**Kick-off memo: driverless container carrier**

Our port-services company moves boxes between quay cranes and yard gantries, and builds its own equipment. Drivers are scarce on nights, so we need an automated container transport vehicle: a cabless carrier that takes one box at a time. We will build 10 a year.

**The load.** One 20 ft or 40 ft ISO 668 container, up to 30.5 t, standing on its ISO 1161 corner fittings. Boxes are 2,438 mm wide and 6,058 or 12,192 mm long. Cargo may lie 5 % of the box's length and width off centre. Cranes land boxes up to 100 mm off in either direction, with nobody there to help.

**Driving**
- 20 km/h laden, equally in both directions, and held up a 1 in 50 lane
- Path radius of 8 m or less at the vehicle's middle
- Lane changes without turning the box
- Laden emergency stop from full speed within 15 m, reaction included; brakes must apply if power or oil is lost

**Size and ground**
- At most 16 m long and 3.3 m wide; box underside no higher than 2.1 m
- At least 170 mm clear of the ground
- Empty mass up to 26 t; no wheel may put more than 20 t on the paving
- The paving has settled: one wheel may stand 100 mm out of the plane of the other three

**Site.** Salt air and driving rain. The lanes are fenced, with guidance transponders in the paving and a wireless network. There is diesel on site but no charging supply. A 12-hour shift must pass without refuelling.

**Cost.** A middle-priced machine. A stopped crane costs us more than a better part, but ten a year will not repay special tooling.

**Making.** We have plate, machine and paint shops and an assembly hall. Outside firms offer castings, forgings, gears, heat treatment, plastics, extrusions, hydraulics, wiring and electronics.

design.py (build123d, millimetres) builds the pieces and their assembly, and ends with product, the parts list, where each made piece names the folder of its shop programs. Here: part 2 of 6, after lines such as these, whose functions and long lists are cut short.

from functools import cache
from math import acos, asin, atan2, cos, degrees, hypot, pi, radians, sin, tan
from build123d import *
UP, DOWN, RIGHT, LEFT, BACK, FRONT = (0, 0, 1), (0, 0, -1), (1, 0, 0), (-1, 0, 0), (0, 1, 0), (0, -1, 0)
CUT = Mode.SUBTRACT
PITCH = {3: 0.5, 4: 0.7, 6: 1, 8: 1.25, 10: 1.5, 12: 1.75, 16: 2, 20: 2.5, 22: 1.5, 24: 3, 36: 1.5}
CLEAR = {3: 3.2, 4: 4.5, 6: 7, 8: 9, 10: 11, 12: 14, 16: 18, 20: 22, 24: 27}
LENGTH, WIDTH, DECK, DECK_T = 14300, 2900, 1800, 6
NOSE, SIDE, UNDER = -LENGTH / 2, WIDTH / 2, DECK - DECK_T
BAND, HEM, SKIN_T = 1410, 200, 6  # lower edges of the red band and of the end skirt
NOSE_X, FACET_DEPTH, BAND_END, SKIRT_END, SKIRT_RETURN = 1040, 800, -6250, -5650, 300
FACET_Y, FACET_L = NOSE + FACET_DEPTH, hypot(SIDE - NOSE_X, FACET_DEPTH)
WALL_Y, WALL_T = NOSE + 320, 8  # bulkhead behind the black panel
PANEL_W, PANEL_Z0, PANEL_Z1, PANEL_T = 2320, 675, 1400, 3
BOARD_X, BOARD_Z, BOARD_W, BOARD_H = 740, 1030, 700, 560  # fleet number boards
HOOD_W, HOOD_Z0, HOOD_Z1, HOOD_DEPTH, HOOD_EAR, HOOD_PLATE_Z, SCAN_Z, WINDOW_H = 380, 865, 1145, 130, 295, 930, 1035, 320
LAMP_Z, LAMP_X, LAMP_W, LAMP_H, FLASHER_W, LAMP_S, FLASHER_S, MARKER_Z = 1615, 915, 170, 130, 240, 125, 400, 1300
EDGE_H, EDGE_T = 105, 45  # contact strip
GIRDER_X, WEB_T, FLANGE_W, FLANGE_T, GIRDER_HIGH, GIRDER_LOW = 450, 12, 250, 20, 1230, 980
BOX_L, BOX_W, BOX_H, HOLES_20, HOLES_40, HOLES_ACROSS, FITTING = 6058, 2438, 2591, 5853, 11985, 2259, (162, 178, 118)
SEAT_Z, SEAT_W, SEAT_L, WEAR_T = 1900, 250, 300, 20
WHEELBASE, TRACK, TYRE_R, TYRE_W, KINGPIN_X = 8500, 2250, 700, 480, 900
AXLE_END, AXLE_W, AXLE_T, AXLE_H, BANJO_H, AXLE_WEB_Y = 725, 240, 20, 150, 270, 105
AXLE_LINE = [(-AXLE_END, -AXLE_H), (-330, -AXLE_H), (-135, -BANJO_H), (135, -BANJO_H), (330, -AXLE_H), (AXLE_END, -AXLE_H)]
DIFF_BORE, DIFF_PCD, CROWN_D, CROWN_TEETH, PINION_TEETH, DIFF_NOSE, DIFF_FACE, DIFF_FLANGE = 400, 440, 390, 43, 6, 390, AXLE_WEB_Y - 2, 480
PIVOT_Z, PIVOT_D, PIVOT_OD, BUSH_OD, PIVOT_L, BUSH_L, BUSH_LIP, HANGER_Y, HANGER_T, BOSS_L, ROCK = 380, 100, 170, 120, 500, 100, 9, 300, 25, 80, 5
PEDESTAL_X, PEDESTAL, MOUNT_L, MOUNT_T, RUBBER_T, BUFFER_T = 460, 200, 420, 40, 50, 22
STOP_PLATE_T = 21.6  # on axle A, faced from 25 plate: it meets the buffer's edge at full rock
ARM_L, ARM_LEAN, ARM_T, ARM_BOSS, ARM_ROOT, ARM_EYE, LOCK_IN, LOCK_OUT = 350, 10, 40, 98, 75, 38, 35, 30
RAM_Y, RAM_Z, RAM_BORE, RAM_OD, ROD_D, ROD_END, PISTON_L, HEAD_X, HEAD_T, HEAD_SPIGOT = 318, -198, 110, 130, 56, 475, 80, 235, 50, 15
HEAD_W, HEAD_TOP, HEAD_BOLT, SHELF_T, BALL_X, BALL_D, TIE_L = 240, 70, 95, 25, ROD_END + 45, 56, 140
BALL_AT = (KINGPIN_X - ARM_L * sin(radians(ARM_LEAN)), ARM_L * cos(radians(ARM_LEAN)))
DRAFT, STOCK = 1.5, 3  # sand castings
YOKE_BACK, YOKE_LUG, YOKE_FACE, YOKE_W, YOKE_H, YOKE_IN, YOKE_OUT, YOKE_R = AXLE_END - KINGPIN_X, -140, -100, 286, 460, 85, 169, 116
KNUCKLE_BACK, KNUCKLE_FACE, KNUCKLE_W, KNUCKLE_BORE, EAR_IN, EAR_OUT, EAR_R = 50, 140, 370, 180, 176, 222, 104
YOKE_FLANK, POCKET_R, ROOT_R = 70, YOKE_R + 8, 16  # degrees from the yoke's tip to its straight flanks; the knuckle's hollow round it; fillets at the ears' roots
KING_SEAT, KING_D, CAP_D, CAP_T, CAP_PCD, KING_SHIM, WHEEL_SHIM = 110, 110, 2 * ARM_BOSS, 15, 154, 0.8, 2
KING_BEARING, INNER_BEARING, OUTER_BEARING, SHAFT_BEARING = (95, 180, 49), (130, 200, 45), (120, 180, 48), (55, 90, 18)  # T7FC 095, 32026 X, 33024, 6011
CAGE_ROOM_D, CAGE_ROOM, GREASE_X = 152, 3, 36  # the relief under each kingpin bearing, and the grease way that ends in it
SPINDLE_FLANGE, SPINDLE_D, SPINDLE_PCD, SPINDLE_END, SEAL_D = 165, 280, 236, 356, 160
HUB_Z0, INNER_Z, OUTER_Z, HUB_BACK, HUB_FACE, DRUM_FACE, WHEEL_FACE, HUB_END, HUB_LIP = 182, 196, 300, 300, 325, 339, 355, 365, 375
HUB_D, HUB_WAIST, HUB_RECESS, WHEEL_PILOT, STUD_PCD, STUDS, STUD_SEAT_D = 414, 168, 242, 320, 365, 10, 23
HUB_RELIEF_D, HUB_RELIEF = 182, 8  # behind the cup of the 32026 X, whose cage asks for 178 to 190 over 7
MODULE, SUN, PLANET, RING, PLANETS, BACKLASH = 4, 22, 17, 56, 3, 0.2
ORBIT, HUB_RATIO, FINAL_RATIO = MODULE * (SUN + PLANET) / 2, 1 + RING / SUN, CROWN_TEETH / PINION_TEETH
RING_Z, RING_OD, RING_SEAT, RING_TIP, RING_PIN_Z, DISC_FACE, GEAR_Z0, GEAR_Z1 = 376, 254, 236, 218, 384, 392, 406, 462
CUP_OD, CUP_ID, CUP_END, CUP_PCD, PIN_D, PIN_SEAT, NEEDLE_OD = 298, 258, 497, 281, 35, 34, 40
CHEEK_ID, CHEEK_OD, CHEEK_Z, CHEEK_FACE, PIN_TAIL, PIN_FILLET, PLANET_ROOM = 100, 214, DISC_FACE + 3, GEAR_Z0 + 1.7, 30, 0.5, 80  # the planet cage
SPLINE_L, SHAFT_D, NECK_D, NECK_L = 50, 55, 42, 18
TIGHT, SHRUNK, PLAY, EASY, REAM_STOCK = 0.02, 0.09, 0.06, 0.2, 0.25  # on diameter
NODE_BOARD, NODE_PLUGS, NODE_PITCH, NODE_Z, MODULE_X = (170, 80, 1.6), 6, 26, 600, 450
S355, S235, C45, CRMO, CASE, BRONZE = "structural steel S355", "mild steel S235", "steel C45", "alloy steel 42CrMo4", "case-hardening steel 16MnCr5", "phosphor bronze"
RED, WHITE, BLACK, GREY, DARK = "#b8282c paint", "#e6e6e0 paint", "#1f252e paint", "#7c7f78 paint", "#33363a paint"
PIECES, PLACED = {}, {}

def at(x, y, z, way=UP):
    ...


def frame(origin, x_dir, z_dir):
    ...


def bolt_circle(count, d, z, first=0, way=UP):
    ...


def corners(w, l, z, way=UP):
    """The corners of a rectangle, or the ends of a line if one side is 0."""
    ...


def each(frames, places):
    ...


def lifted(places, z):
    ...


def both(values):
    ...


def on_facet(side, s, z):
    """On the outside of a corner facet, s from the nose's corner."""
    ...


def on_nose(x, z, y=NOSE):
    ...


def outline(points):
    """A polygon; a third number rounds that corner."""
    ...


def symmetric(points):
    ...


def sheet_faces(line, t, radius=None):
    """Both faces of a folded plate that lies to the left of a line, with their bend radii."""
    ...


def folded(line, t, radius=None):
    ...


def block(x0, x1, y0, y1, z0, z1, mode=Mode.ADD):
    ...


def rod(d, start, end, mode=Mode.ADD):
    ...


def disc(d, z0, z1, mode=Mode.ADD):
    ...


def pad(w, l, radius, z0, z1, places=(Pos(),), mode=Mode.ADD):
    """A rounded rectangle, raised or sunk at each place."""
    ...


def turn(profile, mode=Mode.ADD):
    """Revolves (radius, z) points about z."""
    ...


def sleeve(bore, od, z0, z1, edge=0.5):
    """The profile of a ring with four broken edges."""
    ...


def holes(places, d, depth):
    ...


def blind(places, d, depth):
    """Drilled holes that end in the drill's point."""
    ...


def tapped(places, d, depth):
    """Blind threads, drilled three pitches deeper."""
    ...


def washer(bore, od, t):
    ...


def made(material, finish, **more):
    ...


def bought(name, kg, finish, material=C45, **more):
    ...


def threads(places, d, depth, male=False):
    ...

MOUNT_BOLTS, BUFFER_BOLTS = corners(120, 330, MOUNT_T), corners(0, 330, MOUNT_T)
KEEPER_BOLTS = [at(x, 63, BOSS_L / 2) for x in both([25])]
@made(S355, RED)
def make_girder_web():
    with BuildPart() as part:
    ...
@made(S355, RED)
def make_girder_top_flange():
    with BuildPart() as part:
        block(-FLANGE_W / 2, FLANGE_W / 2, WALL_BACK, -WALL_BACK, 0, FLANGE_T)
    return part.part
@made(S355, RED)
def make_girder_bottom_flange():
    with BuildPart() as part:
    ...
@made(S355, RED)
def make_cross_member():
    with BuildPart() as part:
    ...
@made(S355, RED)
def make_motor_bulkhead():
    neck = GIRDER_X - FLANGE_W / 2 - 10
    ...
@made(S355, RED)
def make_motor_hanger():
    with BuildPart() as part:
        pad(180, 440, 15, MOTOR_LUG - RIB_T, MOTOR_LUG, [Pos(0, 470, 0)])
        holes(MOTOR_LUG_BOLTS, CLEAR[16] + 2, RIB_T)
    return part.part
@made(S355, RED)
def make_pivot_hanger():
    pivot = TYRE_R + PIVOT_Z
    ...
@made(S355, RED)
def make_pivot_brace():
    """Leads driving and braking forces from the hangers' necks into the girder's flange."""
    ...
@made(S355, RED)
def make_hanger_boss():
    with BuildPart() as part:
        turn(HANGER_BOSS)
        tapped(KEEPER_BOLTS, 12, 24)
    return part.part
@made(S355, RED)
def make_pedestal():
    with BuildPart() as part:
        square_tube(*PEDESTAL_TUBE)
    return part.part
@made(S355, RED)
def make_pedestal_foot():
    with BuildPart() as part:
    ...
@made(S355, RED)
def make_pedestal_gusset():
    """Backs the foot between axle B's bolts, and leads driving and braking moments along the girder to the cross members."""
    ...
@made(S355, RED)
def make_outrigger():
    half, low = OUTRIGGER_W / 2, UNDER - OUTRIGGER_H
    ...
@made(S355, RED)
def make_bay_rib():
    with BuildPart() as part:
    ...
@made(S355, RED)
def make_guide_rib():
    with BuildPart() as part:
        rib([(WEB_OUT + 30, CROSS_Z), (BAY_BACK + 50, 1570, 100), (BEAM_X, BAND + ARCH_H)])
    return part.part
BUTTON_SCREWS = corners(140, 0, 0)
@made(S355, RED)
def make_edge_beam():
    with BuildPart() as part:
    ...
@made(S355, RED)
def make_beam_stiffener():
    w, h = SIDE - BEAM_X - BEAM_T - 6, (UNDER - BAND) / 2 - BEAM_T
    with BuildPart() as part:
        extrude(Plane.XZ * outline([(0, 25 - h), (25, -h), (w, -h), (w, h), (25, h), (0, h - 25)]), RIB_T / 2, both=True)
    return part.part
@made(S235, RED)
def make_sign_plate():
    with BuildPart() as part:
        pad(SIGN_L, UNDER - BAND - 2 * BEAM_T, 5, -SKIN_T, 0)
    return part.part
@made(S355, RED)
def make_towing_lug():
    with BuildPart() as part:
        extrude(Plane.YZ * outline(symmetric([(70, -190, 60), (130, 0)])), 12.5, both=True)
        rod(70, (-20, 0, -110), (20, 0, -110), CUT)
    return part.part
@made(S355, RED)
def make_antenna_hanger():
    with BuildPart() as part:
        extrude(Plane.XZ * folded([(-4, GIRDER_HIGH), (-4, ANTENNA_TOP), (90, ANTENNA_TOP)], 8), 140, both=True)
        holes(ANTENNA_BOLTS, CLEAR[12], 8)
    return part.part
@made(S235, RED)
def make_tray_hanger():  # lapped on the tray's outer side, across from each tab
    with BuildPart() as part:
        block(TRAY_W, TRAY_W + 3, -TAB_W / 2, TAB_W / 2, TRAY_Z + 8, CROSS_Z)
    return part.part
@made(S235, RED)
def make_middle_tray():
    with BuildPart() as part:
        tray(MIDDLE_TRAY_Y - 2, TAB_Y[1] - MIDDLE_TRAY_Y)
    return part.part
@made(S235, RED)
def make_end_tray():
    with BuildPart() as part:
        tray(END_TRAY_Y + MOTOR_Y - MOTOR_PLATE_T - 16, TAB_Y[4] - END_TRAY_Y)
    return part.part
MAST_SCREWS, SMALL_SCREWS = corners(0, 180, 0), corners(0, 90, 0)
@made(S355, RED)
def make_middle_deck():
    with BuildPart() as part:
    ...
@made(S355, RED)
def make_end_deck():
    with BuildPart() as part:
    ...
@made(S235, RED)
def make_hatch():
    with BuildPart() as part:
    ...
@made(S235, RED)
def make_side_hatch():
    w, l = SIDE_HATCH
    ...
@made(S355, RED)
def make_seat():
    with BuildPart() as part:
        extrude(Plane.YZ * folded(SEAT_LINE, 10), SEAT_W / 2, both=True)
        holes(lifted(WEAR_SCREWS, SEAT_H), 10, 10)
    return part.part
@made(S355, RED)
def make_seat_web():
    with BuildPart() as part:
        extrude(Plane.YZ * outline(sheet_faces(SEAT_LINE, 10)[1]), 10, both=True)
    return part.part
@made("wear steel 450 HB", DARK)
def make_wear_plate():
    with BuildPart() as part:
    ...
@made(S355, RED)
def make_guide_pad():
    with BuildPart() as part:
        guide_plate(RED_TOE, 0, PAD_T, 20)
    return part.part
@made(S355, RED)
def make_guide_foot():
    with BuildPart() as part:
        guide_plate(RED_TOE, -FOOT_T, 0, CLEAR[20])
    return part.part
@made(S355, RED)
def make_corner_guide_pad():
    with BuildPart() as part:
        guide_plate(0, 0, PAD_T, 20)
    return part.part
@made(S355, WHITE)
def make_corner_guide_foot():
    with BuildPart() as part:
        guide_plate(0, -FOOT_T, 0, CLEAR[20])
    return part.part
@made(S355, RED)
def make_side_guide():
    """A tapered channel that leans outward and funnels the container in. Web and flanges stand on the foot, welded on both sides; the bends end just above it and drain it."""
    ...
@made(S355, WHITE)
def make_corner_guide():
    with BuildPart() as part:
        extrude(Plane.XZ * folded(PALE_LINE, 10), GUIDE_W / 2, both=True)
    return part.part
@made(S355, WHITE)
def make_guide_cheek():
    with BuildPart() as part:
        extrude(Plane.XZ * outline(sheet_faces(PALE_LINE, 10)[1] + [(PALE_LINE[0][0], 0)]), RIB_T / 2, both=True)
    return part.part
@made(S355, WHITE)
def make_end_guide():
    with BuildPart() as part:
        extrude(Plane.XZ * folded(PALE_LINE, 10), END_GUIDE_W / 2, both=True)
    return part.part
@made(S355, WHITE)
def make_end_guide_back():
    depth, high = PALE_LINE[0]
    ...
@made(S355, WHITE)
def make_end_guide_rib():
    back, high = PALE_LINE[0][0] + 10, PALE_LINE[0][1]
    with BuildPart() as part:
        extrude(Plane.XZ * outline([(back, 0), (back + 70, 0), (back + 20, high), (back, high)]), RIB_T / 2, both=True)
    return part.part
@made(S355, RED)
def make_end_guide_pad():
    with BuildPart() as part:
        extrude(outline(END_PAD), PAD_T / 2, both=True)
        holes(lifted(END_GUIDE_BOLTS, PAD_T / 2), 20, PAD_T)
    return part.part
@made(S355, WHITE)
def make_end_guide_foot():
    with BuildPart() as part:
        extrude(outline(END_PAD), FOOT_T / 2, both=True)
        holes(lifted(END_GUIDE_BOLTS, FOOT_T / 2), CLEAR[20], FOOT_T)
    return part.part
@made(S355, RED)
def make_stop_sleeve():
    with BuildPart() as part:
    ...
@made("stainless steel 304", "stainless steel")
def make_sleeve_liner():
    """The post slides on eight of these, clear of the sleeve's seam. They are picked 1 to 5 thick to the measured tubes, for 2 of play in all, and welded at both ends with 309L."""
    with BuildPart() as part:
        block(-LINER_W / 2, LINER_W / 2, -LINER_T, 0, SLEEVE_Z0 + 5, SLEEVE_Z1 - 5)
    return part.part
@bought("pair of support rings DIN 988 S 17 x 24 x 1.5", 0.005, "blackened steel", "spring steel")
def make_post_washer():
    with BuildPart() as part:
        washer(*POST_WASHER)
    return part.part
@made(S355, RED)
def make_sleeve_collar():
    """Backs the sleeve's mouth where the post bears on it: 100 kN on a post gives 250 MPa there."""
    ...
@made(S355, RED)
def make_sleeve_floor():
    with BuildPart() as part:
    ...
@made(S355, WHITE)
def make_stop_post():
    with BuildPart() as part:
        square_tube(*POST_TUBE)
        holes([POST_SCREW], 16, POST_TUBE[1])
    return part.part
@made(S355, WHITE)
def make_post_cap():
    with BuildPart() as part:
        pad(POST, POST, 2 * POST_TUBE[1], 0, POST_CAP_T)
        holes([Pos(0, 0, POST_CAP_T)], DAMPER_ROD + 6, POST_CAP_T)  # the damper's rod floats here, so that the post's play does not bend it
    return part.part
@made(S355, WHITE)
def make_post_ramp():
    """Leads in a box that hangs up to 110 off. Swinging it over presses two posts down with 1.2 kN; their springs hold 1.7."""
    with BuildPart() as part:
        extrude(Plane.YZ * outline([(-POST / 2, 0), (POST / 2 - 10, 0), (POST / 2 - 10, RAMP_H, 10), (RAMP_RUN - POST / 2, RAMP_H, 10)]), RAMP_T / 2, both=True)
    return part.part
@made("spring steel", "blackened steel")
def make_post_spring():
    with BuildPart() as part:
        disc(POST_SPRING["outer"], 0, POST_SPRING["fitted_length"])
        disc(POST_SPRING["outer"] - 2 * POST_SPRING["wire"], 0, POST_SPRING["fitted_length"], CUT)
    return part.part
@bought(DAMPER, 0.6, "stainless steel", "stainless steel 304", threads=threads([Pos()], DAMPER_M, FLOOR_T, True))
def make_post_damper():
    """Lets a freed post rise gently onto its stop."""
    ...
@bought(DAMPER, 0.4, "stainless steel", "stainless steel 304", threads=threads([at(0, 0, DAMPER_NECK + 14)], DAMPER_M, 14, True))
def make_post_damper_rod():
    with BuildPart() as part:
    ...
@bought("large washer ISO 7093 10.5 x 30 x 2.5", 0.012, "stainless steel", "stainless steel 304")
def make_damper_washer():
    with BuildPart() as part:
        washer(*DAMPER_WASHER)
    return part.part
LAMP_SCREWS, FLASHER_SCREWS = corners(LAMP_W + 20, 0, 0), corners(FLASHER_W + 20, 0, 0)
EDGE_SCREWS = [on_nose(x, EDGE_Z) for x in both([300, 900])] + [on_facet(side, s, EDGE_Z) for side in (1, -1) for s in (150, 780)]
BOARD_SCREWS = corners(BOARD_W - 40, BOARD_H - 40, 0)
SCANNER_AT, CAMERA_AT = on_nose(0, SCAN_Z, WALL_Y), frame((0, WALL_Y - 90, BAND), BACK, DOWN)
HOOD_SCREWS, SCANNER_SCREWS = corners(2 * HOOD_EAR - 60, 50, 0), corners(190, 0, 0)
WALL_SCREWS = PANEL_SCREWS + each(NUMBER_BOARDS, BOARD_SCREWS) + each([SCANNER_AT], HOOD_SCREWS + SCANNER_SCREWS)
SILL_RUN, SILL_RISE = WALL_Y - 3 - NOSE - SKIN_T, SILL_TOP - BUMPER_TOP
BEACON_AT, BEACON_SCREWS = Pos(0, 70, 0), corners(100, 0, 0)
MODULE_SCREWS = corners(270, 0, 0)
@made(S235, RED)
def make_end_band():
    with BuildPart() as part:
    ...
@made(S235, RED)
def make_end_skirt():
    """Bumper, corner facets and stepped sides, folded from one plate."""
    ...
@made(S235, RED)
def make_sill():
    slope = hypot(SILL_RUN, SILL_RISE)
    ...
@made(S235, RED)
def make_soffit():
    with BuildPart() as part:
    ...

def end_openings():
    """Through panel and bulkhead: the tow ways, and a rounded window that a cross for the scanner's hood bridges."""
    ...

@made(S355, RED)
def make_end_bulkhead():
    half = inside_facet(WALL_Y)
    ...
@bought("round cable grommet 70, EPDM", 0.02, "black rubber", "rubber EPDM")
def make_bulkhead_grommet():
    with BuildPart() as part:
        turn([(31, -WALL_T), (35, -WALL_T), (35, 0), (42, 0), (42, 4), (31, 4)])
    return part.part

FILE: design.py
PIECES["Hose grommet"] = PIECES["Bulkhead grommet"]


@bought("round cable grommet 20, EPDM", 0.003, "black rubber", "rubber EPDM")
def make_lead_grommet():
    with BuildPart() as part:
        turn([(3.6, -5), (10, -5), (10, 0), (13, 0), (13, 3), (3.6, 3)])
    return part.part


PIECES["Vent grommet"] = PIECES["Lead grommet"]


@made(S235, BLACK)
def make_end_panel():
    with BuildPart() as part:
        pad(PANEL_W, PANEL_Z1 - PANEL_Z0, 20, 0, PANEL_T, [on_nose(0, (PANEL_Z0 + PANEL_Z1) / 2, WALL_Y)])
        holes(lifted(WALL_SCREWS, PANEL_T), CLEAR[6], PANEL_T)
        holes(lifted([SCANNER_AT], PANEL_T), 70, PANEL_T)
        end_openings()
    return part.part


@made(S235, "#181c26 paint")
def make_number_board():
    with BuildPart() as part:
        pad(BOARD_W, BOARD_H, 10, 0, 2)
        holes(lifted(BOARD_SCREWS, 2), CLEAR[6], 2)
    return part.part


@made("stainless steel 304", "stainless steel")
def make_type_plate():
    with BuildPart() as part:
        pad(110, 80, 5, 0, 1)
    return part.part


@made(S235, GREY)
def make_scanner_hood():
    half, low, high = HOOD_W / 2, HOOD_Z0 - SCAN_Z, HOOD_Z1 - SCAN_Z
    with BuildPart() as part:
        extrude(Plane.XZ.offset(-low) * folded([(HOOD_EAR, 3), (half, 3), (half, HOOD_DEPTH), (-half, HOOD_DEPTH), (-half, 3), (-HOOD_EAR, 3)], 3), high - low, BACK)
        for x in both([half - 4]):
            block(x, 2 * x, low, -48, 0, 12, CUT)
            block(x, 2 * x, 48, high, 0, 12, CUT)
        pad(310, 56, 10, HOOD_DEPTH - 3, HOOD_DEPTH, mode=CUT)
        holes(lifted(HOOD_SCREWS, 3), CLEAR[6], 3)
    return part.part


@made("stainless steel 304", "stainless steel")
def make_hood_plate():
    with BuildPart() as part:
        pad(250, 45, 6, 0, 2)
    return part.part


@made(S235, GREY)
def make_hood_roof():
    with BuildPart() as part:
        block(-HOOD_W / 2, HOOD_W / 2, 0, 3, 2, HOOD_DEPTH + 15)
    return part.part


def fixing_foot(w, l, screws):
    """The 4 mm flange by which a small bought unit is screwed down."""
    pad(w, l, 8, 0, 4)
    holes(lifted(screws, 4), CLEAR[6], 4)


@bought("LED head lamp 24 V 10 W, smoked lens, IP67", 0.6, "#26242a plastic", "PC")
def make_head_lamp():
    with BuildPart() as part:
        pad(LAMP_W, LAMP_H, 35, 0, 22)
        fillet(part.edges().group_by(Axis.Z)[-1], 8)
        fixing_foot(LAMP_W + 40, 50, LAMP_SCREWS)
    return part.part


@bought("LED direction lamp 24 V 5 W, amber, IP67", 0.6, "#a8551c plastic", "PC")
def make_direction_lamp():
    with BuildPart() as part:
        pad(FLASHER_W, LAMP_H, 20, 0, 22)
        fillet(part.edges().group_by(Axis.Z)[-1], 8)
        fixing_foot(FLASHER_W + 40, 50, FLASHER_SCREWS)
    return part.part


@bought("LED side marker lamp 24 V 1 W, IP67", 0.1, "#dcd8d0 plastic", "PC")
def make_marker_lamp():
    with BuildPart() as part:
        turn([(0, 0), (32, 0), (32, 28, 14), (0, 28)])
        fixing_foot(70, 110, SMALL_SCREWS)
    return part.part


@bought("LED beacon 24 V 6 W, amber, on an angled foot, IP67", 0.4, "#f0902c plastic", "PC")
def make_beacon():
    plumb = Vector(0, SILL_RISE, SILL_RUN).normalized()
    with BuildPart() as part:
        rod(70, tuple(plumb * -20), tuple(plumb * 115))
        fillet(part.edges().filter_by(GeomType.CIRCLE).sort_by(Axis.Z)[-1], 28)
        split(bisect_by=Plane.XY)
        fixing_foot(120, 90, BEACON_SCREWS)
    return part.part


@bought("safety contact strip, two channels, EPDM on an aluminium rail, mitred", 14, "black rubber", "rubber EPDM")
def make_contact_strip():
    end = on_facet(1, FACET_L - 10, 0)
    inner, outer = tuple(end.position)[:2], tuple((end * Pos(0, 0, EDGE_T)).position)[:2]
    mitre = NOSE_X + EDGE_T * tan(atan2(FACET_DEPTH, SIDE - NOSE_X) / 2)
    with BuildPart() as part:
        extrude(Plane.XY.offset(HEM) * outline(symmetric([(mitre, NOSE - EDGE_T, EDGE_T), (*outer, 15), inner, (NOSE_X, NOSE)])), EDGE_H, UP)
        holes(lifted(EDGE_SCREWS, EDGE_T), 18, EDGE_T - 4)
        holes(lifted(EDGE_SCREWS, 4), CLEAR[6], 4)
    return part.part


@bought("outdoor laser obstacle scanner 24 V 20 W, heated, IP67", 3.7, "black plastic", "aluminium A380")
def make_scanner():
    with BuildPart() as part:
        fixing_foot(215, 60, SCANNER_SCREWS)
        block(-78, 78, -135, -24, 0, 122)
        block(-78, 78, -24, 50, 0, 30)
        rod(100, (0, -24, 74), (0, 40, 74))
    return part.part


@bought("camera, Ethernet, 24 V 4 W, IP67", 0.4, "#9a9c9e paint", "aluminium A380")
def make_camera():
    with BuildPart() as part:
        fixing_foot(70, 110, SMALL_SCREWS)
        pad(70, 66, 8, 0, 65)
        rod(40, (0, 0, 38), (-55, 0, 38))
    return part.part


@bought("wireless LAN radio with antenna 24 V 10 W, IP67", 2.2, "white plastic", "ASA")
def make_radio():
    with BuildPart() as part:
        pad(175, 130, 14, 0, 230)
        fillet(part.edges().group_by(Axis.Z)[-1], 8)
        fixing_foot(120, 205, MAST_SCREWS)
    return part.part


@bought("satellite position receiver 24 V 4 W, IP67", 1.1, "#a4a6ac plastic", "ASA")
def make_position_receiver():
    with BuildPart() as part:
        pad(150, 150, 14, 0, 95)
        fillet(part.edges().group_by(Axis.Z)[-1], 8)
        fixing_foot(120, 205, MAST_SCREWS)
    return part.part


@bought("remote stop receiver with stub aerial 24 V 2 W, IP67", 0.4, "#a4a6ac plastic", "ASA")
def make_aerial():
    with BuildPart() as part:
        turn([(0, 0), (30, 0), (30, 25), (16, 35), (16, 90), (24, 95), (24, 125, 10), (0, 125)])
        fixing_foot(70, 110, SMALL_SCREWS)
    return part.part


@bought("inductive seating sensor 24 V, range 40, IP67", 0.5, "#d8a020 plastic", "PBT-GF30")
def make_seat_sensor():
    with BuildPart() as part:
        pad(66, 66, 8, 0, SEAT_Z - DECK - 12)
        fixing_foot(70, 110, SMALL_SCREWS)
    return part.part


STOP_BUTTON = "emergency stop button in a box, latching, two NC contacts 24 V, IP67"


@bought(STOP_BUTTON, 0.4, "black plastic", "PC")
def make_stop_button_box():
    with BuildPart() as part:
        pad(110, 100, 10, 0, 55)
        fixing_foot(165, 50, BUTTON_SCREWS)
    return part.part


@bought(STOP_BUTTON, 0.05, "red plastic", "PC")
def make_stop_button():
    with BuildPart() as part:
        turn([(0, 55), (14, 55), (14, 72), (30, 72), (30, 90, 10), (0, 90)])
    return part.part


@bought("transponder guidance antenna 24 V 30 W, potted", 42, "dark grey plastic", "PBT-GF30", threads=threads(corners(2 * GIRDER_X + 100, 200, 0), 12, 26))
def make_guidance_antenna():
    with BuildPart() as part:
        pad(1700, 480, 30, -70, 0)
        holes(corners(2 * GIRDER_X + 100, 200, 0), 12, 26)
        disc(30, 0, 25)
    return part.part


# ---- Field boxes behind the bulkhead
PLUG_X = [NODE_PITCH * (k - (NODE_PLUGS - 1) / 2) for k in range(NODE_PLUGS)]
ENCODER_PLUG_X = PLUG_X[3]
MODULE_PORT_X = [30 * (k - 3) for k in range(7)]
NODE_HOLES = [(2 * k * NODE_PITCH, -34) for k in (-1, 0, 1)] + [(x, 34) for x in both([2 * NODE_PITCH])]
BOARD_POSTS, LID_POSTS = [Pos(x, y, 12) for x, y in NODE_HOLES], corners(224, 144, 56)
NODE_BOX = "die-cast enclosure 240 x 160 x 60 with six M16 glands and a vent, IP66"


@bought(NODE_BOX, 1.2, GREY, "aluminium A380", threads=threads(BOARD_POSTS, 3, 8) + threads(LID_POSTS, 4, 12))
def make_node_box():
    with BuildPart() as part:
        pad(240, 160, 8, 0, 56)
        pad(232, 152, 4, 4, 56, mode=CUT)
        pad(14, 14, 5, -52, 0, LID_POSTS)
        pad(7, 7, 3, -8, 0, BOARD_POSTS)
        fixing_foot(295, 50, MODULE_SCREWS)
        holes(BOARD_POSTS, 3, 8)
        holes(LID_POSTS, 4, 12)
        for x in PLUG_X:
            rod(20, (x, -80, 18), (x, -100, 18))
            rod(11, (x, -70, 18), (x, -100, 18), CUT)
    return part.part


@bought("lid with gasket for the enclosure 240 x 160", 0.4, GREY, "aluminium A380")
def make_node_lid():
    with BuildPart() as part:
        pad(240, 160, 8, 56, 60)
        holes(lifted(LID_POSTS, 4), CLEAR[4], 4)
    return part.part


@made("FR4", "green")
def make_node_board():
    with BuildPart() as part:
        pad(*NODE_BOARD[:2], 2, 0, NODE_BOARD[2])
        holes([Pos(x, y, NODE_BOARD[2]) for x, y in NODE_HOLES], CLEAR[3], NODE_BOARD[2])
        pegs = [x + aside for x in PLUG_X for aside in ([0] if x == ENCODER_PLUG_X else both([2.35]))]  # Micro-Fit 43650 plugs, and a 43045 for the encoder
        holes([Pos(x, 4.68 - NODE_BOARD[1] / 2, NODE_BOARD[2]) for x in pegs], 3, NODE_BOARD[2])
    return part.part


def field_module():
    pad(230, 80, 8, 0, 40)
    fixing_foot(295, 50, MODULE_SCREWS)
    for x in MODULE_PORT_X:
        rod(16, (x, -40, 18), (x, -60, 18))  # keyed M12 sockets


@bought("safety input module 24 V 5 W, M12 sockets, IP67", 0.6, "yellow plastic", "PBT-GF30")
def make_safety_module():
    with BuildPart() as part:
        field_module()
    return part.part


@bought("Ethernet switch with power outputs 24 V 8 W, M12 sockets, IP67", 0.8, GREY, "aluminium A380")
def make_network_hub():
    with BuildPart() as part:
        field_module()
    return part.part


# ======== The load
CONTAINER = "20 ft ISO container 22G1"
LOCK_ROD_X = both([180, 620])


@bought(CONTAINER, 2160, "#22357a paint", S355, prop=True)
def make_container():
    x, y, wave = BOX_W / 2, BOX_L / 2, 278
    side = [(x - 8 - deep, -10 * wave + k * wave + s) for k in range(20) for s, deep in ((36, 0), (104, 36), (174, 36), (242, 0))]
    with BuildPart() as part:
        extrude(Plane.XY.offset(100) * outline(symmetric([(x - 8, 50 - y), *side, (x - 8, y - 30)])), BOX_H - 160, UP)
        block(4 - x, x - 4, 4 - y, y - 4, 14, 160)
        block(4 - x, x - 4, 4 - y, y - 4, BOX_H - 120, BOX_H - 12)
        for sx, sy in ((1, 1), (1, -1), (-1, 1), (-1, -1)):
            block(sx * (x - 90), sx * (x - 4), sy * (y - 200), sy * (y - 4), 100, BOX_H - 100)
            for z in (0, BOX_H - FITTING[2]):
                block(sx * (x - FITTING[0]), sx * x, sy * (y - FITTING[1]), sy * y, z, z + FITTING[2])
        pad(64, 124, 30, -60, 60, corners(HOLES_ACROSS, HOLES_20, 0) + corners(HOLES_ACROSS, HOLES_20, BOX_H), CUT)
        block(-8, 8, -y, 70 - y, 160, BOX_H - 120, CUT)
        pad(1000, 70, 20, -25, 0, [on_nose(across, z, 50 - y) for across in both([570]) for z in (1000, 1720)], CUT)
    return part.part


@bought(CONTAINER, 10, "zinc steel", S235, prop=True)
def make_container_lock_rod():
    with BuildPart() as part:
        disc(34, 160, BOX_H - 120)
        for z in (220, 660, BOX_H - 260):
            block(-45, 45, -22, 22, z, z + 80)
        block(0, 340, -5, 5, 685, 715)
    return part.part


# ======== Axle housing and its mounts: welded, stress-relieved, then faced and bored as one
DIFF_AT = frame((0, 0, 0), LEFT, BACK)
DIFF_BOLTS = bolt_circle(10, DIFF_PCD, AXLE_WEB_Y, 0)
SHELF_BOLTS = [at(x, RAM_Y + y, -BANJO_H - SHELF_T, DOWN) for x in both([HEAD_X + HEAD_T / 2]) for y in both([HEAD_BOLT])]
ARM_Z = -EAR_OUT - CAP_T - ARM_T / 2
ENCODER_POST = (30, 60, 110)  # sawn flat bar
ENCODER_POST_X, ENCODER_Z = AXLE_END - 40, AXLE_H + ENCODER_POST[2]
ENCODER_ARM_SCREWS, ENCODER_SCREWS, ENCODER_NOSE = corners(0, 34, 0), corners(0, 76, 0), 40
PIVOT_AT = frame((0, 0, PIVOT_Z), RIGHT, FRONT)
PIN_END = HANGER_Y + BOSS_L / 2


@made(S355, DARK)
def make_axle_flange():
    with BuildPart() as part:
        extrude(Plane.XZ * folded(AXLE_LINE, AXLE_T), AXLE_W / 2, both=True)
    return part.part


def axle_web():
    edge = sheet_faces(AXLE_LINE, AXLE_T)[1]
    extrude(Plane.XY.offset(AXLE_WEB_Y) * outline(edge + [(-p[0], -p[1], *p[2:]) for p in edge]), AXLE_T, DOWN)


OIL_PLUGS, BREATHER_AT = [at(290, -60, AXLE_WEB_Y), at(170, -190, AXLE_WEB_Y)], at(290, 70, AXLE_WEB_Y)  # level and drain
NIPPLE_AT = Rot(0, 0, -25) * at(PIVOT_OD / 2, 0, 0, RIGHT)
BOWL = ([(0, AXLE_WEB_Y + 100), (120, AXLE_WEB_Y + 100), (195, AXLE_WEB_Y), (225, AXLE_WEB_Y)], 3, 40)  # inside, wall, radii


@made("steel DC01", DARK)
def make_axle_bowl():
    with BuildPart() as part:
        revolve(Plane.XZ * folded(*BOWL), Axis.Z)
    return part.part


@made(S355, DARK)
def make_axle_outer_web():
    with BuildPart() as part:
        axle_web()
        holes(OIL_PLUGS + [BREATHER_AT], 22, AXLE_T)
        disc(DIFF_BORE, 0, AXLE_WEB_Y, CUT)
    return part.part


def axle_inner_blank():
    with BuildPart() as part:
        axle_web()
    return part.part


@made(S355, DARK)
def make_axle_inner_web():
    with BuildPart() as part:
        add(axle_inner_blank())
        disc(DIFF_BORE, 0, AXLE_WEB_Y, CUT)
        disc(DIFF_FLANGE + 4, DIFF_FACE, AXLE_WEB_Y, CUT)
        holes(DIFF_BOLTS, 16, AXLE_T)
    return part.part


@made(S355, DARK)
def make_axle_seat():
    with BuildPart() as part:
        pad(PEDESTAL, MOUNT_L, 20, 0, MOUNT_T)
        holes(MOUNT_BOLTS, CLEAR[24], MOUNT_T)
    return part.part


@made(S355, DARK)
def make_axle_stop():
    """Stands on axle A in place of a seat, and meets the buffer when the axle has rocked all the way."""
    with BuildPart() as part:
        pad(PEDESTAL, MOUNT_L, 20, 0, STOP_PLATE_T)
    return part.part


@made(S355, DARK)
def make_cylinder_shelf():
    wide = HEAD_X + HEAD_T + 45
    with BuildPart() as part:
        extrude(Plane.XY.offset(-BANJO_H) * outline(symmetric([(110, -100, 20), (110, 20, 60), (wide, RAM_Y - 140, 30), (wide, RAM_Y + 140, 30)])), SHELF_T, DOWN)
        holes(SHELF_BOLTS, CLEAR[24], SHELF_T)
    return part.part


@made(S355, DARK)
def make_cylinder_chock():
    """Set against the cylinder's head and welded there: it takes the steering force off the bolts."""
    with BuildPart() as part:
        block(HEAD_X + HEAD_T, HEAD_X + HEAD_T + 30, -100, 100, 0, 15)
    return part.part


@made(S355, DARK)
def make_encoder_post():
    t, w, h = ENCODER_POST
    with BuildPart() as part:
        block(-t / 2, t / 2, -w / 2, w / 2, -h, 0)
        tapped(ENCODER_ARM_SCREWS, 6, 10)
    return part.part


@made(S355, DARK)
def make_encoder_arm():
    reach = ENCODER_POST_X - KINGPIN_X
    with BuildPart() as part:
        extrude(outline([(reach - 15, -30, 5), (34, -54, 15), (34, 54, 15), (reach - 15, 30, 5)]), 6, UP)
        holes(each([Pos(reach, 0, 6)], ENCODER_ARM_SCREWS), CLEAR[6], 6)
        holes(lifted(ENCODER_SCREWS, 6), 6, 6)
        disc(ENCODER_NOSE + 1, 0, 6, CUT)
    return part.part


@made(S355, DARK)
def make_pivot_saddle():
    with BuildPart() as part:
        extrude(outline(symmetric([(112, BANJO_H - PIVOT_Z), (105, -15)])), HANGER_T / 2, both=True)
        disc(PIVOT_OD + 0.2, -HANGER_T, HANGER_T, CUT)
    return part.part


PIVOT_TUBE = sleeve(BUSH_OD, PIVOT_OD, -PIVOT_L / 2, PIVOT_L / 2, 1)


def flanged_bush(bore, od, lip_d, lip, length):
    """The lip lies below z = 0, the pressed length above. The bore closes to size as it is pressed in."""
    a, b = (bore + SHRUNK) / 2, (od + SHRUNK) / 2
    return [(a + 1, -lip), (lip_d / 2, -lip), (lip_d / 2, 0), (b, 0), (b, length - 2), (b - 0.7, length), (a + 1, length), (a, length - 1), (a, 1 - lip)]


PIVOT_BUSH = flanged_bush(PIVOT_D, BUSH_OD, 150, BUSH_LIP, BUSH_L)
PIVOT_R = (PIVOT_D - 0.1) / 2
PIVOT_PIN = [(0, -PIN_END), (PIVOT_R - 2, -PIN_END), (PIVOT_R, 5 - PIN_END), (PIVOT_R, PIN_END + 29), (PIVOT_R - 1, PIN_END + 30), (0, PIN_END + 30)]
KEEPER_FLAT, KEEPER_T, KEEPER_SLOT = 38, 10, 10.5


@made(S355, DARK)
def make_pivot_tube():
    with BuildPart() as part:
        turn(PIVOT_TUBE)
        holes([NIPPLE_AT], 8, 30)
    return part.part


@made(BRONZE, "bronze")
def make_pivot_bush():
    with BuildPart() as part:
        turn(PIVOT_BUSH)
    return part.part


@made(CRMO, "steel")
def make_pivot_pin():
    with BuildPart() as part:
        turn(PIVOT_PIN)
        block(-PIVOT_D, PIVOT_D, KEEPER_FLAT, PIVOT_D, PIN_END + (KEEPER_T - KEEPER_SLOT) / 2, PIN_END + (KEEPER_T + KEEPER_SLOT) / 2, CUT)
    return part.part


@made(S355, "zinc steel")
def make_keeper_plate():
    with BuildPart() as part:
        pad(100, 48, 5, BOSS_L / 2, BOSS_L / 2 + KEEPER_T, [Pos(0, KEEPER_FLAT + 24, 0)])
        holes(lifted(KEEPER_BOLTS, KEEPER_T), CLEAR[12], KEEPER_T)
    return part.part


@bought("bonded rubber bearing pad 200 x 420 x 50 with steel sleeves", 9, "black rubber", "rubber CR")
def make_axle_pad():
    with BuildPart() as part:
        pad(PEDESTAL, MOUNT_L, 20, MOUNT_T - RUBBER_T, MOUNT_T)
        holes(MOUNT_BOLTS, CLEAR[24], RUBBER_T)
    return part.part


@bought("rubber buffer rail 160 x 380 on a tapped steel plate", 4, "black rubber", "rubber CR", threads=threads(lifted(BUFFER_BOLTS, -MOUNT_T), 12, 17))
def make_axle_buffer():
    with BuildPart() as part:
        pad(160, 380, 20, -BUFFER_T, 0)
        holes(lifted(BUFFER_BOLTS, -MOUNT_T), 12, 17)
    return part.part


@bought("screw plug DIN 908 M22x1.5 with sealing ring", 0.05, "zinc steel", threads=threads([Pos()], 22, 14, True))
def make_oil_plug():
    with BuildPart() as part:
        disc(22, -14, 0)
        disc(27, 0, 4)
        with BuildSketch(Plane.XY.offset(4)):
            RegularPolygon(5, 6, major_radius=False)
        extrude(amount=-8, mode=CUT)
    return part.part


@bought("breather plug M22x1.5 with filter", 0.05, "zinc steel", threads=threads([Pos()], 22, 14, True))
def make_axle_breather():
    with BuildPart() as part:
        disc(22, -14, 20)
        hexagon(27, 0, 8)
    return part.part


@bought("grease nipple DIN 71412 A M8", 0.005, "zinc steel", threads=threads([Pos()], 8, 6, True))
def make_grease_nipple():
    with BuildPart() as part:
        turn([(0, -6), (4, -6), (4, 3), (2.2, 5), (3.25, 7.5), (2, 10), (0, 10)])
        hexagon(9, 0, 3)
    return part.part


@bought("grease nipple DIN 71412 C M8, 90 degrees", 0.008, "zinc steel", threads=threads([Pos()], 8, 6, True))
def make_angled_grease_nipple():
    with BuildPart() as part:
        disc(8, -6, 0)
        hexagon(9, 0, 12)
        rod(6.5, (0, 0, 8), (0, 13, 8))
    return part.part


# ======== Kingpins
KINGPINS = [frame((0, 0, 0), UP, BACK), frame((0, 0, 0), UP, FRONT)]  # upper and lower; z away from the wheel's axis, x outward
CAP_BOLTS, CAP_DOWELS = bolt_circle(4, CAP_PCD, EAR_OUT, 45), bolt_circle(4, CAP_PCD, EAR_OUT)
CAP_JACKS, ARM_JACKS, JACK_D = bolt_circle(2, CAP_PCD, EAR_OUT + CAP_T, 22.5), bolt_circle(2, CAP_PCD, ARM_T / 2, 67.5), 12  # threads for jacking screws
SPINDLE_BOLTS, BRAKE_BOLTS = ([p for first in both(angles) for p in bolt_circle(2, d, KNUCKLE_FACE, first)] for d, angles in ((SPINDLE_PCD, (25, 60)), (322, (15, 45))))
DOWEL_D, DOWEL_SLIP, DOWEL_DEPTH, DOWEL_GRIP = 20 - TIGHT, 20 + TIGHT, 30, 0.035  # m6 dowels stay in holes reamed N7; what comes off is reamed G7 and slides on them
MAGNET_AT, MAGNET_SCREWS, MAGNET_PILOT, MAGNET_H, MAGNET_SEAT, AIR_GAP = Pos(0, 0, EAR_OUT + CAP_T), corners(0, 32, 0), 10, 10, 5, 3
SHAFT_WAY, SHAFT_BEARING_Z = 78, YOKE_FACE - SHAFT_BEARING[2] - 2
YOKE_JIG_HOLES, JIG_HOLE = corners(220, 90, YOKE_FACE), 6.5  # they locate it in the welding jig
SLOPE, EAR_FLAT, SPINDLE_THREAD = tan(radians(DRAFT)), CAP_D / 2 + 4, 45


def nose(radius, flank, back):
    """Corners of a wedge whose tip is round about the kingpin's axis for flank degrees each way; it reaches back to z = back."""
    a = radians(flank)
    half = (radius - back * cos(a)) / sin(a)
    return [(half, back), (0, radius / cos(a), radius), (-half, back)]


@cache
def yoke_casting():
    """A thick web with two ears, and a lug at each end by which the vise holds it."""
    back, tip, high = YOKE_BACK - STOCK, YOKE_R + 1, YOKE_OUT + STOCK
    side = [(YOKE_IN, YOKE_FACE, 2 * ROOT_R), (YOKE_IN + SLOPE * (tip - YOKE_FACE), tip), (high, tip), (high + SLOPE * (tip - YOKE_LUG), YOKE_LUG, ROOT_R), (YOKE_H / 2, YOKE_LUG), (YOKE_H / 2, back)]
    with BuildPart() as part:
        with BuildSketch(Plane.XY.offset(back)):
            RectangleRounded(YOKE_W, YOKE_H, 16)
        extrude(amount=tip - back, taper=DRAFT)
        extrude(Plane.YZ * outline(symmetric(side)), YOKE_W, both=True, mode=Mode.INTERSECT)
        extrude(Plane.XZ * outline(nose(YOKE_R, YOKE_FLANK, back)), YOKE_H, both=True, mode=Mode.INTERSECT)
        with BuildSketch(Plane.XY.offset(YOKE_FACE)):
            Circle(SHAFT_WAY / 2 - STOCK)
        extrude(amount=back - YOKE_FACE, taper=DRAFT, mode=CUT)
    return part.part


@made("cast steel", DARK)
def make_yoke():
    """G20Mn5+N, yield 300: the lower ear sees 130 MPa under a centred container, 160 under the heaviest wheel."""
    od = SHAFT_BEARING[1]
    with BuildPart() as part:
        add(yoke_casting())
        split(bisect_by=Plane.XY.offset(YOKE_BACK))
        for y in both([YOKE_OUT]):
            block(-YOKE_W, YOKE_W, y, 2 * y, -YOKE_R, YOKE_R, CUT)
        holes(lifted(KINGPINS, YOKE_OUT), KING_BEARING[1] - 2 * TIGHT, YOKE_OUT - KING_SEAT)
        holes(lifted(KINGPINS, KING_SEAT), CAGE_ROOM_D, CAGE_ROOM)
        disc(SHAFT_WAY, YOKE_BACK, YOKE_FACE, CUT)
        disc(od - TIGHT, SHAFT_BEARING_Z, YOKE_FACE, CUT)
        holes(YOKE_JIG_HOLES, JIG_HOLE, YOKE_FACE - YOKE_BACK)
    return part.part

@cache
def knuckle_casting():
    """A channel whose two cheeks brace the ears. Its hollow clears the yoke to 2 degrees past full lock."""
    top, tip, flank = KNUCKLE_FACE + STOCK, -EAR_R - 1, 40
    high = EAR_OUT + STOCK + SLOPE * (top - tip)
    hollow = nose(POCKET_R, YOKE_FLANK - LOCK_IN - 2, KNUCKLE_BACK)
    with BuildPart(mode=Mode.PRIVATE) as pocket:
        extrude(Plane.XZ * outline([(KNUCKLE_W, tip), (KNUCKLE_W, KNUCKLE_BACK), (*hollow[0], 30), hollow[1], (*hollow[2], 30), (-KNUCKLE_W, KNUCKLE_BACK), (-KNUCKLE_W, tip)]), high, both=True)
        extrude(Plane.YZ * outline(symmetric([(EAR_IN, top), (EAR_IN + SLOPE * (top - tip), tip)])), KNUCKLE_W, both=True, mode=Mode.INTERSECT)
        fillet([e for e in pocket.edges() if abs(e.center().Y) > EAR_IN and e.center().Z > KNUCKLE_BACK - 1], ROOT_R)
    with BuildPart() as part:
        with BuildSketch(Plane.XY.offset(top)):
            RectangleRounded(KNUCKLE_W, 2 * high, 30)
        extrude(amount=tip - top, taper=DRAFT)
        extrude(Plane.XZ * outline([(x, -z, *r) for x, z, *r in nose(EAR_R, flank, -top)]), high, both=True, mode=Mode.INTERSECT)
        add(pocket.part, mode=CUT)
        with BuildSketch(Plane.XY.offset(KNUCKLE_BACK)):
            Circle(KNUCKLE_BORE / 2 - STOCK)
        extrude(amount=top - KNUCKLE_BACK, taper=DRAFT, mode=CUT)
        with BuildSketch(Plane.XY.offset(top)):  # lugs behind the ears, by which the vise holds it
            with Locations(*[(0, y) for y in both([EAR_OUT + 16])]):
                RectangleRounded(140, 80, 12)
        extrude(amount=-36, taper=DRAFT)
        fillet([e for e in part.edges(Select.NEW) if e.center().Z < top - 1], 4)
    return part.part


@made(CRMO, DARK)
def make_knuckle():
    """G42CrMo4+QT1, yield 600: the lower ear's fillet sees 260 MPa under a centred container, 330 under the heaviest wheel."""
    with BuildPart() as part:
        add(knuckle_casting())
        split(bisect_by=Plane.XY.offset(KNUCKLE_FACE), keep=Keep.BOTTOM)
        for y in both([EAR_OUT]):
            block(-KNUCKLE_W, KNUCKLE_W, y, 2 * y, -2 * EAR_R, EAR_FLAT, CUT)
        disc(KNUCKLE_BORE, KNUCKLE_BACK, KNUCKLE_FACE, CUT)
        holes(lifted(KINGPINS, EAR_OUT), KING_D, EAR_OUT - YOKE_OUT)
        tapped(SPINDLE_BOLTS, 20, SPINDLE_THREAD)
        holes(each(KINGPINS, CAP_BOLTS), 20, EAR_OUT - EAR_IN)
        tapped(BRAKE_BOLTS, 16, 28)
        blind(each(KINGPINS[1:], CAP_DOWELS), DOWEL_D, DOWEL_DEPTH)
    return part.part


GREASE_WAY = Pos(GREASE_X, 0, EAR_OUT + CAP_T)
KING_SHOULDER, KING_R, JOURNAL_R = KING_SEAT + KING_BEARING[2], (KING_D - PLAY / 2) / 2, (KING_BEARING[0] + TIGHT) / 2
KINGPIN = [(0, KING_SEAT + 3), (JOURNAL_R - 1, KING_SEAT + 3), (JOURNAL_R, KING_SEAT + 6), (JOURNAL_R, KING_SHOULDER + KING_SHIM), (KING_R - 1, KING_SHOULDER + KING_SHIM), (KING_R, KING_SHOULDER + 3),
           (KING_R, EAR_OUT), (CAP_D / 2, EAR_OUT), (CAP_D / 2, EAR_OUT + CAP_T - 1), (CAP_D / 2 - 1, EAR_OUT + CAP_T), (0, EAR_OUT + CAP_T)]


@made(CRMO, "blackened steel")
def make_kingpin():
    with BuildPart() as part:
        turn(KINGPIN)
        holes(lifted(CAP_BOLTS, CAP_T), CLEAR[20], CAP_T)
        holes(lifted(CAP_DOWELS, CAP_T), DOWEL_SLIP, CAP_T)
        holes(CAP_JACKS, JACK_D, CAP_T)
        blind([MAGNET_AT], MAGNET_PILOT, MAGNET_SEAT)
        tapped(each([MAGNET_AT], MAGNET_SCREWS), 4, 9)
        holes([GREASE_WAY], 8, 10)
        holes([GREASE_WAY], 8 - PITCH[8], EAR_OUT + CAP_T - KING_SEAT)
    return part.part


ARM_TAPER = degrees(asin((ARM_ROOT - ARM_EYE) / ARM_L))
ARM_TIP, BALL_STUD_D, GUN_WAY = (BALL_AT[0] - KINGPIN_X, BALL_AT[1]), 42, 25


@made(CRMO, DARK)
def make_steering_arm():
    c, s = cos(radians(ARM_TAPER)), sin(radians(ARM_TAPER))
    with BuildPart() as part:
        with BuildSketch(Plane.XY.rotated((0, 0, ARM_LEAN))) as sketch:
            Circle(ARM_BOSS)
            Polygon(*symmetric([(ARM_ROOT * c, ARM_ROOT * s), (ARM_EYE * c, ARM_L + ARM_EYE * s)]), align=None)
            fillet(sketch.vertices().group_by(Axis.Y)[-2], 80)
            with Locations((0, ARM_L)):
                Circle(ARM_EYE)
        extrude(amount=ARM_T / 2, both=True)
        holes(lifted(CAP_BOLTS, ARM_T / 2 - EAR_OUT), CLEAR[20], ARM_T)
        holes(lifted(CAP_DOWELS, ARM_T / 2 - EAR_OUT), DOWEL_SLIP, ARM_T)
        holes(ARM_JACKS, JACK_D, ARM_T)
        holes([at(*ARM_TIP, ARM_T / 2)], BALL_STUD_D, ARM_T)
        holes([Pos(GREASE_X, 0, ARM_T / 2)], GUN_WAY, ARM_T)
    return part.part


def dowel(d, length):
    turn([(0, 0), (d / 2 - 0.7, 0), (d / 2, 2.5), (d / 2, length - 2.5), (d / 2 - 0.7, length), (0, length)])


def shim(bore, od, t):
    washer(bore + EASY, od, t)


@bought("hardened pull dowel ISO 8735 20 x 80, thread M10", 0.18, "steel", "bearing steel 100Cr6")
def make_arm_dowel():
    with BuildPart() as part:
        dowel(DOWEL_D + DOWEL_GRIP, 80)
        tapped([at(0, 0, 80)], 10, 18)
    return part.part


@bought("shim rings DIN 988 95 x 115, stacked to set the kingpin bearings", 0.02, "steel", "spring steel")
def make_kingpin_shim():
    with BuildPart() as part:
        shim(KING_BEARING[0], 115, KING_SHIM)
    return part.part


def taper_cone(bore, od, width):
    """Inner ring with its rollers; the large end lies on z = 0."""
    wall = (od - bore) / 2
    turn([(bore / 2 + 2, 0), (bore / 2 + 0.45 * wall, 0), (od / 2 - 0.15 * wall, 0.22 * width), (od / 2 - 0.42 * wall, width - 3), (bore / 2, width - 3), (bore / 2, 2)])


def taper_cup(bore, od, width):
    wall = (od - bore) / 2
    turn([(od / 2 - 0.15 * wall + 0.05, 0.22 * width), (od / 2, 0.22 * width), (od / 2, width - 2), (od / 2 - 2, width), (od / 2 - 0.42 * wall + 0.05, width), (od / 2 - 0.42 * wall + 0.05, width - 3)])


# At the heaviest wheel the lower bearing carries 103 kN across and 232 kN along: P0 140 kN (112 under a centred container) against C0 400 kN, P 199 kN against C 275 kN
KING_BEARING_NAME = "steep taper roller bearing ISO 355 T7FC 095, 95 x 180 x 49"


@bought(KING_BEARING_NAME, 3.3, "steel", "bearing steel 100Cr6")
def make_kingpin_bearing_cone():
    with BuildPart() as part:
        taper_cone(*KING_BEARING)
    return part.part


@bought(KING_BEARING_NAME, 1.9, "steel", "bearing steel 100Cr6")
def make_kingpin_bearing_cup():
    with BuildPart() as part:
        taper_cup(*KING_BEARING)
    return part.part


def lip_seal(bore, od, width, grip=1.5):
    """The lip is drawn as it stands free, under the shaft's size."""
    a, b = (bore - grip) / 2, od / 2
    turn([(a, 0), (b, 0), (b, width), (b - (b - a) / 3, width), (b - (b - a) / 3, width / 2), (a + (b - a) / 3, width / 2), (a + (b - a) / 4, width - 1), (a, width - 1)])


@bought("lip seal 110 x 180 x 10, NBR", 0.18, "black rubber", "rubber NBR")
def make_kingpin_seal():
    with BuildPart() as part:
        lip_seal(KING_D, KING_BEARING[1], 10)
    return part.part


@bought("touchless magnetic absolute steering angle encoder, two channels, 5 to 24 V, for a magnet up to 3 off its axis, IP69K", 0.25, "black plastic", "aluminium 6061-T6")
def make_steering_encoder():
    """The right one of each axle serves the control, the left one the safety circuit."""
    with BuildPart() as part:
        fixing_foot(40, 96, ENCODER_SCREWS)
        disc(54, 0, 30)
        disc(ENCODER_NOSE, MAGNET_AT.position.Z + MAGNET_H + AIR_GAP - ENCODER_Z - 6, 0)
        rod(16, (0, 0, 18), (-42, 0, 18))
    return part.part


@bought("position magnet 44 x 10 with pilot, potted, for a touchless encoder", 0.04, "aluminium", "aluminium 6061-T6")
def make_encoder_magnet():
    with BuildPart() as part:
        disc(44, 0, MAGNET_H)
        disc(MAGNET_PILOT - EASY, 1 - MAGNET_SEAT, 0)
        holes(lifted(MAGNET_SCREWS, MAGNET_H), CLEAR[4], MAGNET_H)
        holes(lifted(MAGNET_SCREWS, MAGNET_H), 8, MAGNET_H - MAGNET_SEAT)
    return part.part


# ======== Hubs, brakes and planetary stages
DISC_PCD, DISC_DOWEL_D, DISC_DOWEL_SLIP, DISC_DOWEL_DEPTH = 91, 16 - TIGHT, 16 + TIGHT, 30
DISC_BOLTS, DISC_JACKS = bolt_circle(6, DISC_PCD, SPINDLE_END), bolt_circle(2, DISC_PCD, DISC_FACE, 90)
DISC_DOWELS = [p for first in both([30]) for p in bolt_circle(2, DISC_PCD, SPINDLE_END, first)]
CHEEK_SCREWS, CHEEK_SINK = [p for aside in both([13]) for p in bolt_circle(PLANETS, 160, CHEEK_Z, 180 / PLANETS + aside, DOWN)], 17
STUD_PLACES, CUP_BOLTS = bolt_circle(STUDS, STUD_PCD, HUB_FACE, 18), bolt_circle(16, CUP_PCD, HUB_END)
CUP_PINS, SPRING_PIN, CUP_PIN_DEPTH = bolt_circle(8, CUP_PCD, HUB_END, 180 / len(CUP_BOLTS)), (10, 30), 16  # they shear at 39 kN m; the brakes give 12.7
HUB_PLUGS = [Pos(0, 0, CUP_END), Rot(0, 0, 180 / PLANETS) * Pos(112, 0, CUP_END)]  # level and drain
RING_PINS = [Rot(0, 0, a) * at(RING_OD / 2, 0, RING_PIN_Z, RIGHT) for a in range(0, 360, 45)]
PLANET_PLACES = [Rot(0, 0, a) * Pos(ORBIT, 0, 0) * Rot(0, 0, a * SUN / PLANET) for a in range(0, 360, 360 // PLANETS)]
OUTER_END, DISC_SEAT, STUB_BUSH_OD, STUB_BUSH_L, SPIGOT_Z = OUTER_Z + OUTER_BEARING[2], DISC_FACE - 17, 72, 60, KNUCKLE_FACE - 10
STUB_SEAL, STUB_SEAL_Z, STUB_BUSH_Z = (SHAFT_D, 80, 8), 172, 184  # the seal lies inboard, so that the bush runs in the hub's oil
STUB_SEAL_END, STUB_BUSH_END, OIL_GROOVE = STUB_SEAL_Z + STUB_SEAL[2], STUB_BUSH_Z + STUB_BUSH_L, (6, 30)
INNER_R, OUTER_R, SPIGOT_R = (INNER_BEARING[0] + TIGHT) / 2, (OUTER_BEARING[0] + TIGHT) / 2, (KNUCKLE_BORE - PLAY) / 2
SPINDLE = [(STUB_SEAL[1] / 2 + 1, SPIGOT_Z), (SPIGOT_R - 1, SPIGOT_Z), (SPIGOT_R, SPIGOT_Z + 1), (SPIGOT_R, KNUCKLE_FACE), (SPINDLE_D / 2, KNUCKLE_FACE), (SPINDLE_D / 2, SPINDLE_FLANGE - 1),
           (SPINDLE_D / 2 - 1, SPINDLE_FLANGE), (SEAL_D / 2, SPINDLE_FLANGE, 12), (SEAL_D / 2, INNER_Z - 2), (SEAL_D / 2 - 1, INNER_Z), (INNER_R, INNER_Z, 2), (INNER_R, INNER_Z + INNER_BEARING[2]),
           (OUTER_R, OUTER_Z - 6), (OUTER_R, SPINDLE_END - 2), (OUTER_R - 1, SPINDLE_END), (30, SPINDLE_END), (30, STUB_BUSH_END), (STUB_BUSH_OD / 2, STUB_BUSH_END),
           (STUB_BUSH_OD / 2, STUB_SEAL_END + 1), (STUB_BUSH_OD / 2 + 1, STUB_SEAL_END), (STUB_SEAL[1] / 2, STUB_SEAL_END), (STUB_SEAL[1] / 2, SPIGOT_Z + 1)]
STUB_BUSH = sleeve(SHAFT_D + SHRUNK, STUB_BUSH_OD + SHRUNK, 0, STUB_BUSH_L, 1)  # the bore closes to size as it is pressed in


@made(CRMO, "steel")
def make_spindle():
    with BuildPart() as part:
        turn(SPINDLE)
        holes(lifted(SPINDLE_BOLTS, SPINDLE_FLANGE - KNUCKLE_FACE), CLEAR[20], SPINDLE_FLANGE - KNUCKLE_FACE)
        tapped(DISC_BOLTS, 16, 30)
        blind(DISC_DOWELS, DISC_DOWEL_D, DISC_DOWEL_DEPTH)
    return part.part


@made(BRONZE, "bronze")
def make_stub_bush():
    with BuildPart() as part:
        turn(STUB_BUSH)
        block(0, OIL_GROOVE[1], -OIL_GROOVE[0] / 2, OIL_GROOVE[0] / 2, 0, STUB_BUSH_L, CUT)
    return part.part


@bought("lip seal 55 x 80 x 8 with dust lip, NBR", 0.04, "black rubber", "rubber NBR")
def make_stub_shaft_seal():
    with BuildPart() as part:
        lip_seal(*STUB_SEAL, 2)
    return part.part


@bought("lip seal 55 x 78 x 10, NBR", 0.04, "black rubber", "rubber NBR")
def make_half_shaft_seal():
    with BuildPart() as part:
        lip_seal(SHAFT_D, SHAFT_WAY, 10, 2.5)
    return part.part


HUB_CONE = 150  # radius at which the cast barrel meets the machined flange


@cache
def hub_casting():
    """Parted at the flange's back; the bore is drawn from both sides."""
    part_z, low, top, s = HUB_BACK - STOCK, HUB_Z0 - STOCK, HUB_LIP + STOCK, STOCK
    shoulder = INNER_Z + INNER_BEARING[2] - s
    with BuildPart() as part:
        turn([(INNER_BEARING[1] / 2 - s, low), (120, low), (123, part_z - 27, 20), (HUB_CONE - 4, part_z), (HUB_D / 2 + s + 1, part_z), (HUB_D / 2 + s, HUB_FACE + s),
              (WHEEL_PILOT / 2 + s + 2, HUB_FACE + s, 5), (WHEEL_PILOT / 2 + s, top), (HUB_RECESS / 2 - s, top), (HUB_RECESS / 2 - s - 1, OUTER_END + s, 5),
              (OUTER_BEARING[1] / 2 - s - 5, OUTER_END + s), (HUB_WAIST / 2 - s - 2, part_z), (HUB_WAIST / 2 - s, shoulder), (INNER_BEARING[1] / 2 - s - 2, shoulder, 5)])
    return part.part


@made("ductile iron", DARK)
def make_hub():  # milled, being over the lathe's swing
    inner, outer, shoulder = (INNER_BEARING[1] - 2 * TIGHT) / 2, (OUTER_BEARING[1] - 2 * TIGHT) / 2, INNER_Z + INNER_BEARING[2]
    pilot, lip = (WHEEL_PILOT - EASY) / 2, (CUP_ID - EASY) / 2
    with BuildPart() as part:
        add(hub_casting())
        turn([(inner + 1, HUB_Z0), (HUB_CONE, HUB_Z0), (HUB_CONE, HUB_BACK), (HUB_D / 2, HUB_BACK), (HUB_D / 2, HUB_FACE), (pilot, HUB_FACE), (pilot, WHEEL_FACE), (CUP_OD / 2, WHEEL_FACE),
              (CUP_OD / 2, HUB_END), (lip, HUB_END), (lip, HUB_LIP - 1), (lip - 1, HUB_LIP), (HUB_RECESS / 2, HUB_LIP), (HUB_RECESS / 2, OUTER_END), (outer + 1, OUTER_END), (outer, OUTER_END - 1),
              (outer, OUTER_Z), (HUB_WAIST / 2, OUTER_Z), (HUB_WAIST / 2, shoulder + HUB_RELIEF), (HUB_RELIEF_D / 2, shoulder + HUB_RELIEF), (HUB_RELIEF_D / 2, shoulder),
              (inner, shoulder), (inner, HUB_Z0 + 1)], Mode.INTERSECT)
        holes(STUD_PLACES, STUD_SEAT_D, HUB_FACE - HUB_BACK)
        holes(CUP_BOLTS, 10, 21)
        holes(CUP_BOLTS, 10 - PITCH[10], HUB_END - HUB_BACK + 25)
        blind(CUP_PINS, SPRING_PIN[0], CUP_PIN_DEPTH)
    return part.part


@bought("taper roller bearing 32026 X, 130 x 200 x 45", 3.3, "steel", "bearing steel 100Cr6")
def make_inner_bearing_cone():
    with BuildPart() as part:
        taper_cone(*INNER_BEARING)
    return part.part


@bought("taper roller bearing 32026 X, 130 x 200 x 45", 1.7, "steel", "bearing steel 100Cr6")
def make_inner_bearing_cup():
    with BuildPart() as part:
        taper_cup(*INNER_BEARING)
    return part.part


@bought("taper roller bearing 33024, 120 x 180 x 48", 2.8, "steel", "bearing steel 100Cr6")
def make_outer_bearing_cone():
    with BuildPart() as part:
        taper_cone(*OUTER_BEARING)
    return part.part


@bought("taper roller bearing 33024, 120 x 180 x 48", 1.4, "steel", "bearing steel 100Cr6")
def make_outer_bearing_cup():
    with BuildPart() as part:
        taper_cup(*OUTER_BEARING)
    return part.part


@bought("cassette seal 160 x 200 x 12, NBR", 0.3, "black rubber", "rubber NBR")
def make_hub_seal():
    with BuildPart() as part:
        lip_seal(SEAL_D, INNER_BEARING[1], 12, 3.5)
    return part.part


DISC_R, DISC_BORE = (RING_SEAT + SHRUNK) / 2, 60
RING_CARRIER = [(OUTER_R + 1, OUTER_END + WHEEL_SHIM), (74, OUTER_END + WHEEL_SHIM), (74, SPINDLE_END + 4), (DISC_R, RING_Z - 3), (DISC_R, DISC_FACE - 1), (DISC_R - 1, DISC_FACE), (DISC_BORE / 2, DISC_FACE),
                (DISC_BORE / 2, SPINDLE_END), (OUTER_R + PLAY / 2, SPINDLE_END), (OUTER_R + PLAY / 2, OUTER_END + WHEEL_SHIM + 1)]


@made(C45, "steel")
def make_ring_carrier():
    with BuildPart() as part:
        turn(RING_CARRIER)
        holes(lifted(DISC_BOLTS, DISC_FACE - SPINDLE_END), 17, DISC_FACE - SPINDLE_END)
        holes(lifted(DISC_BOLTS, DISC_FACE - SPINDLE_END), 26, DISC_FACE - DISC_SEAT)
        holes(lifted(DISC_DOWELS, DISC_FACE - SPINDLE_END), DISC_DOWEL_SLIP, DISC_FACE - SPINDLE_END)
        holes(DISC_JACKS, JACK_D, DISC_FACE - SPINDLE_END)
        blind(RING_PINS, 10, 32)
    return part.part
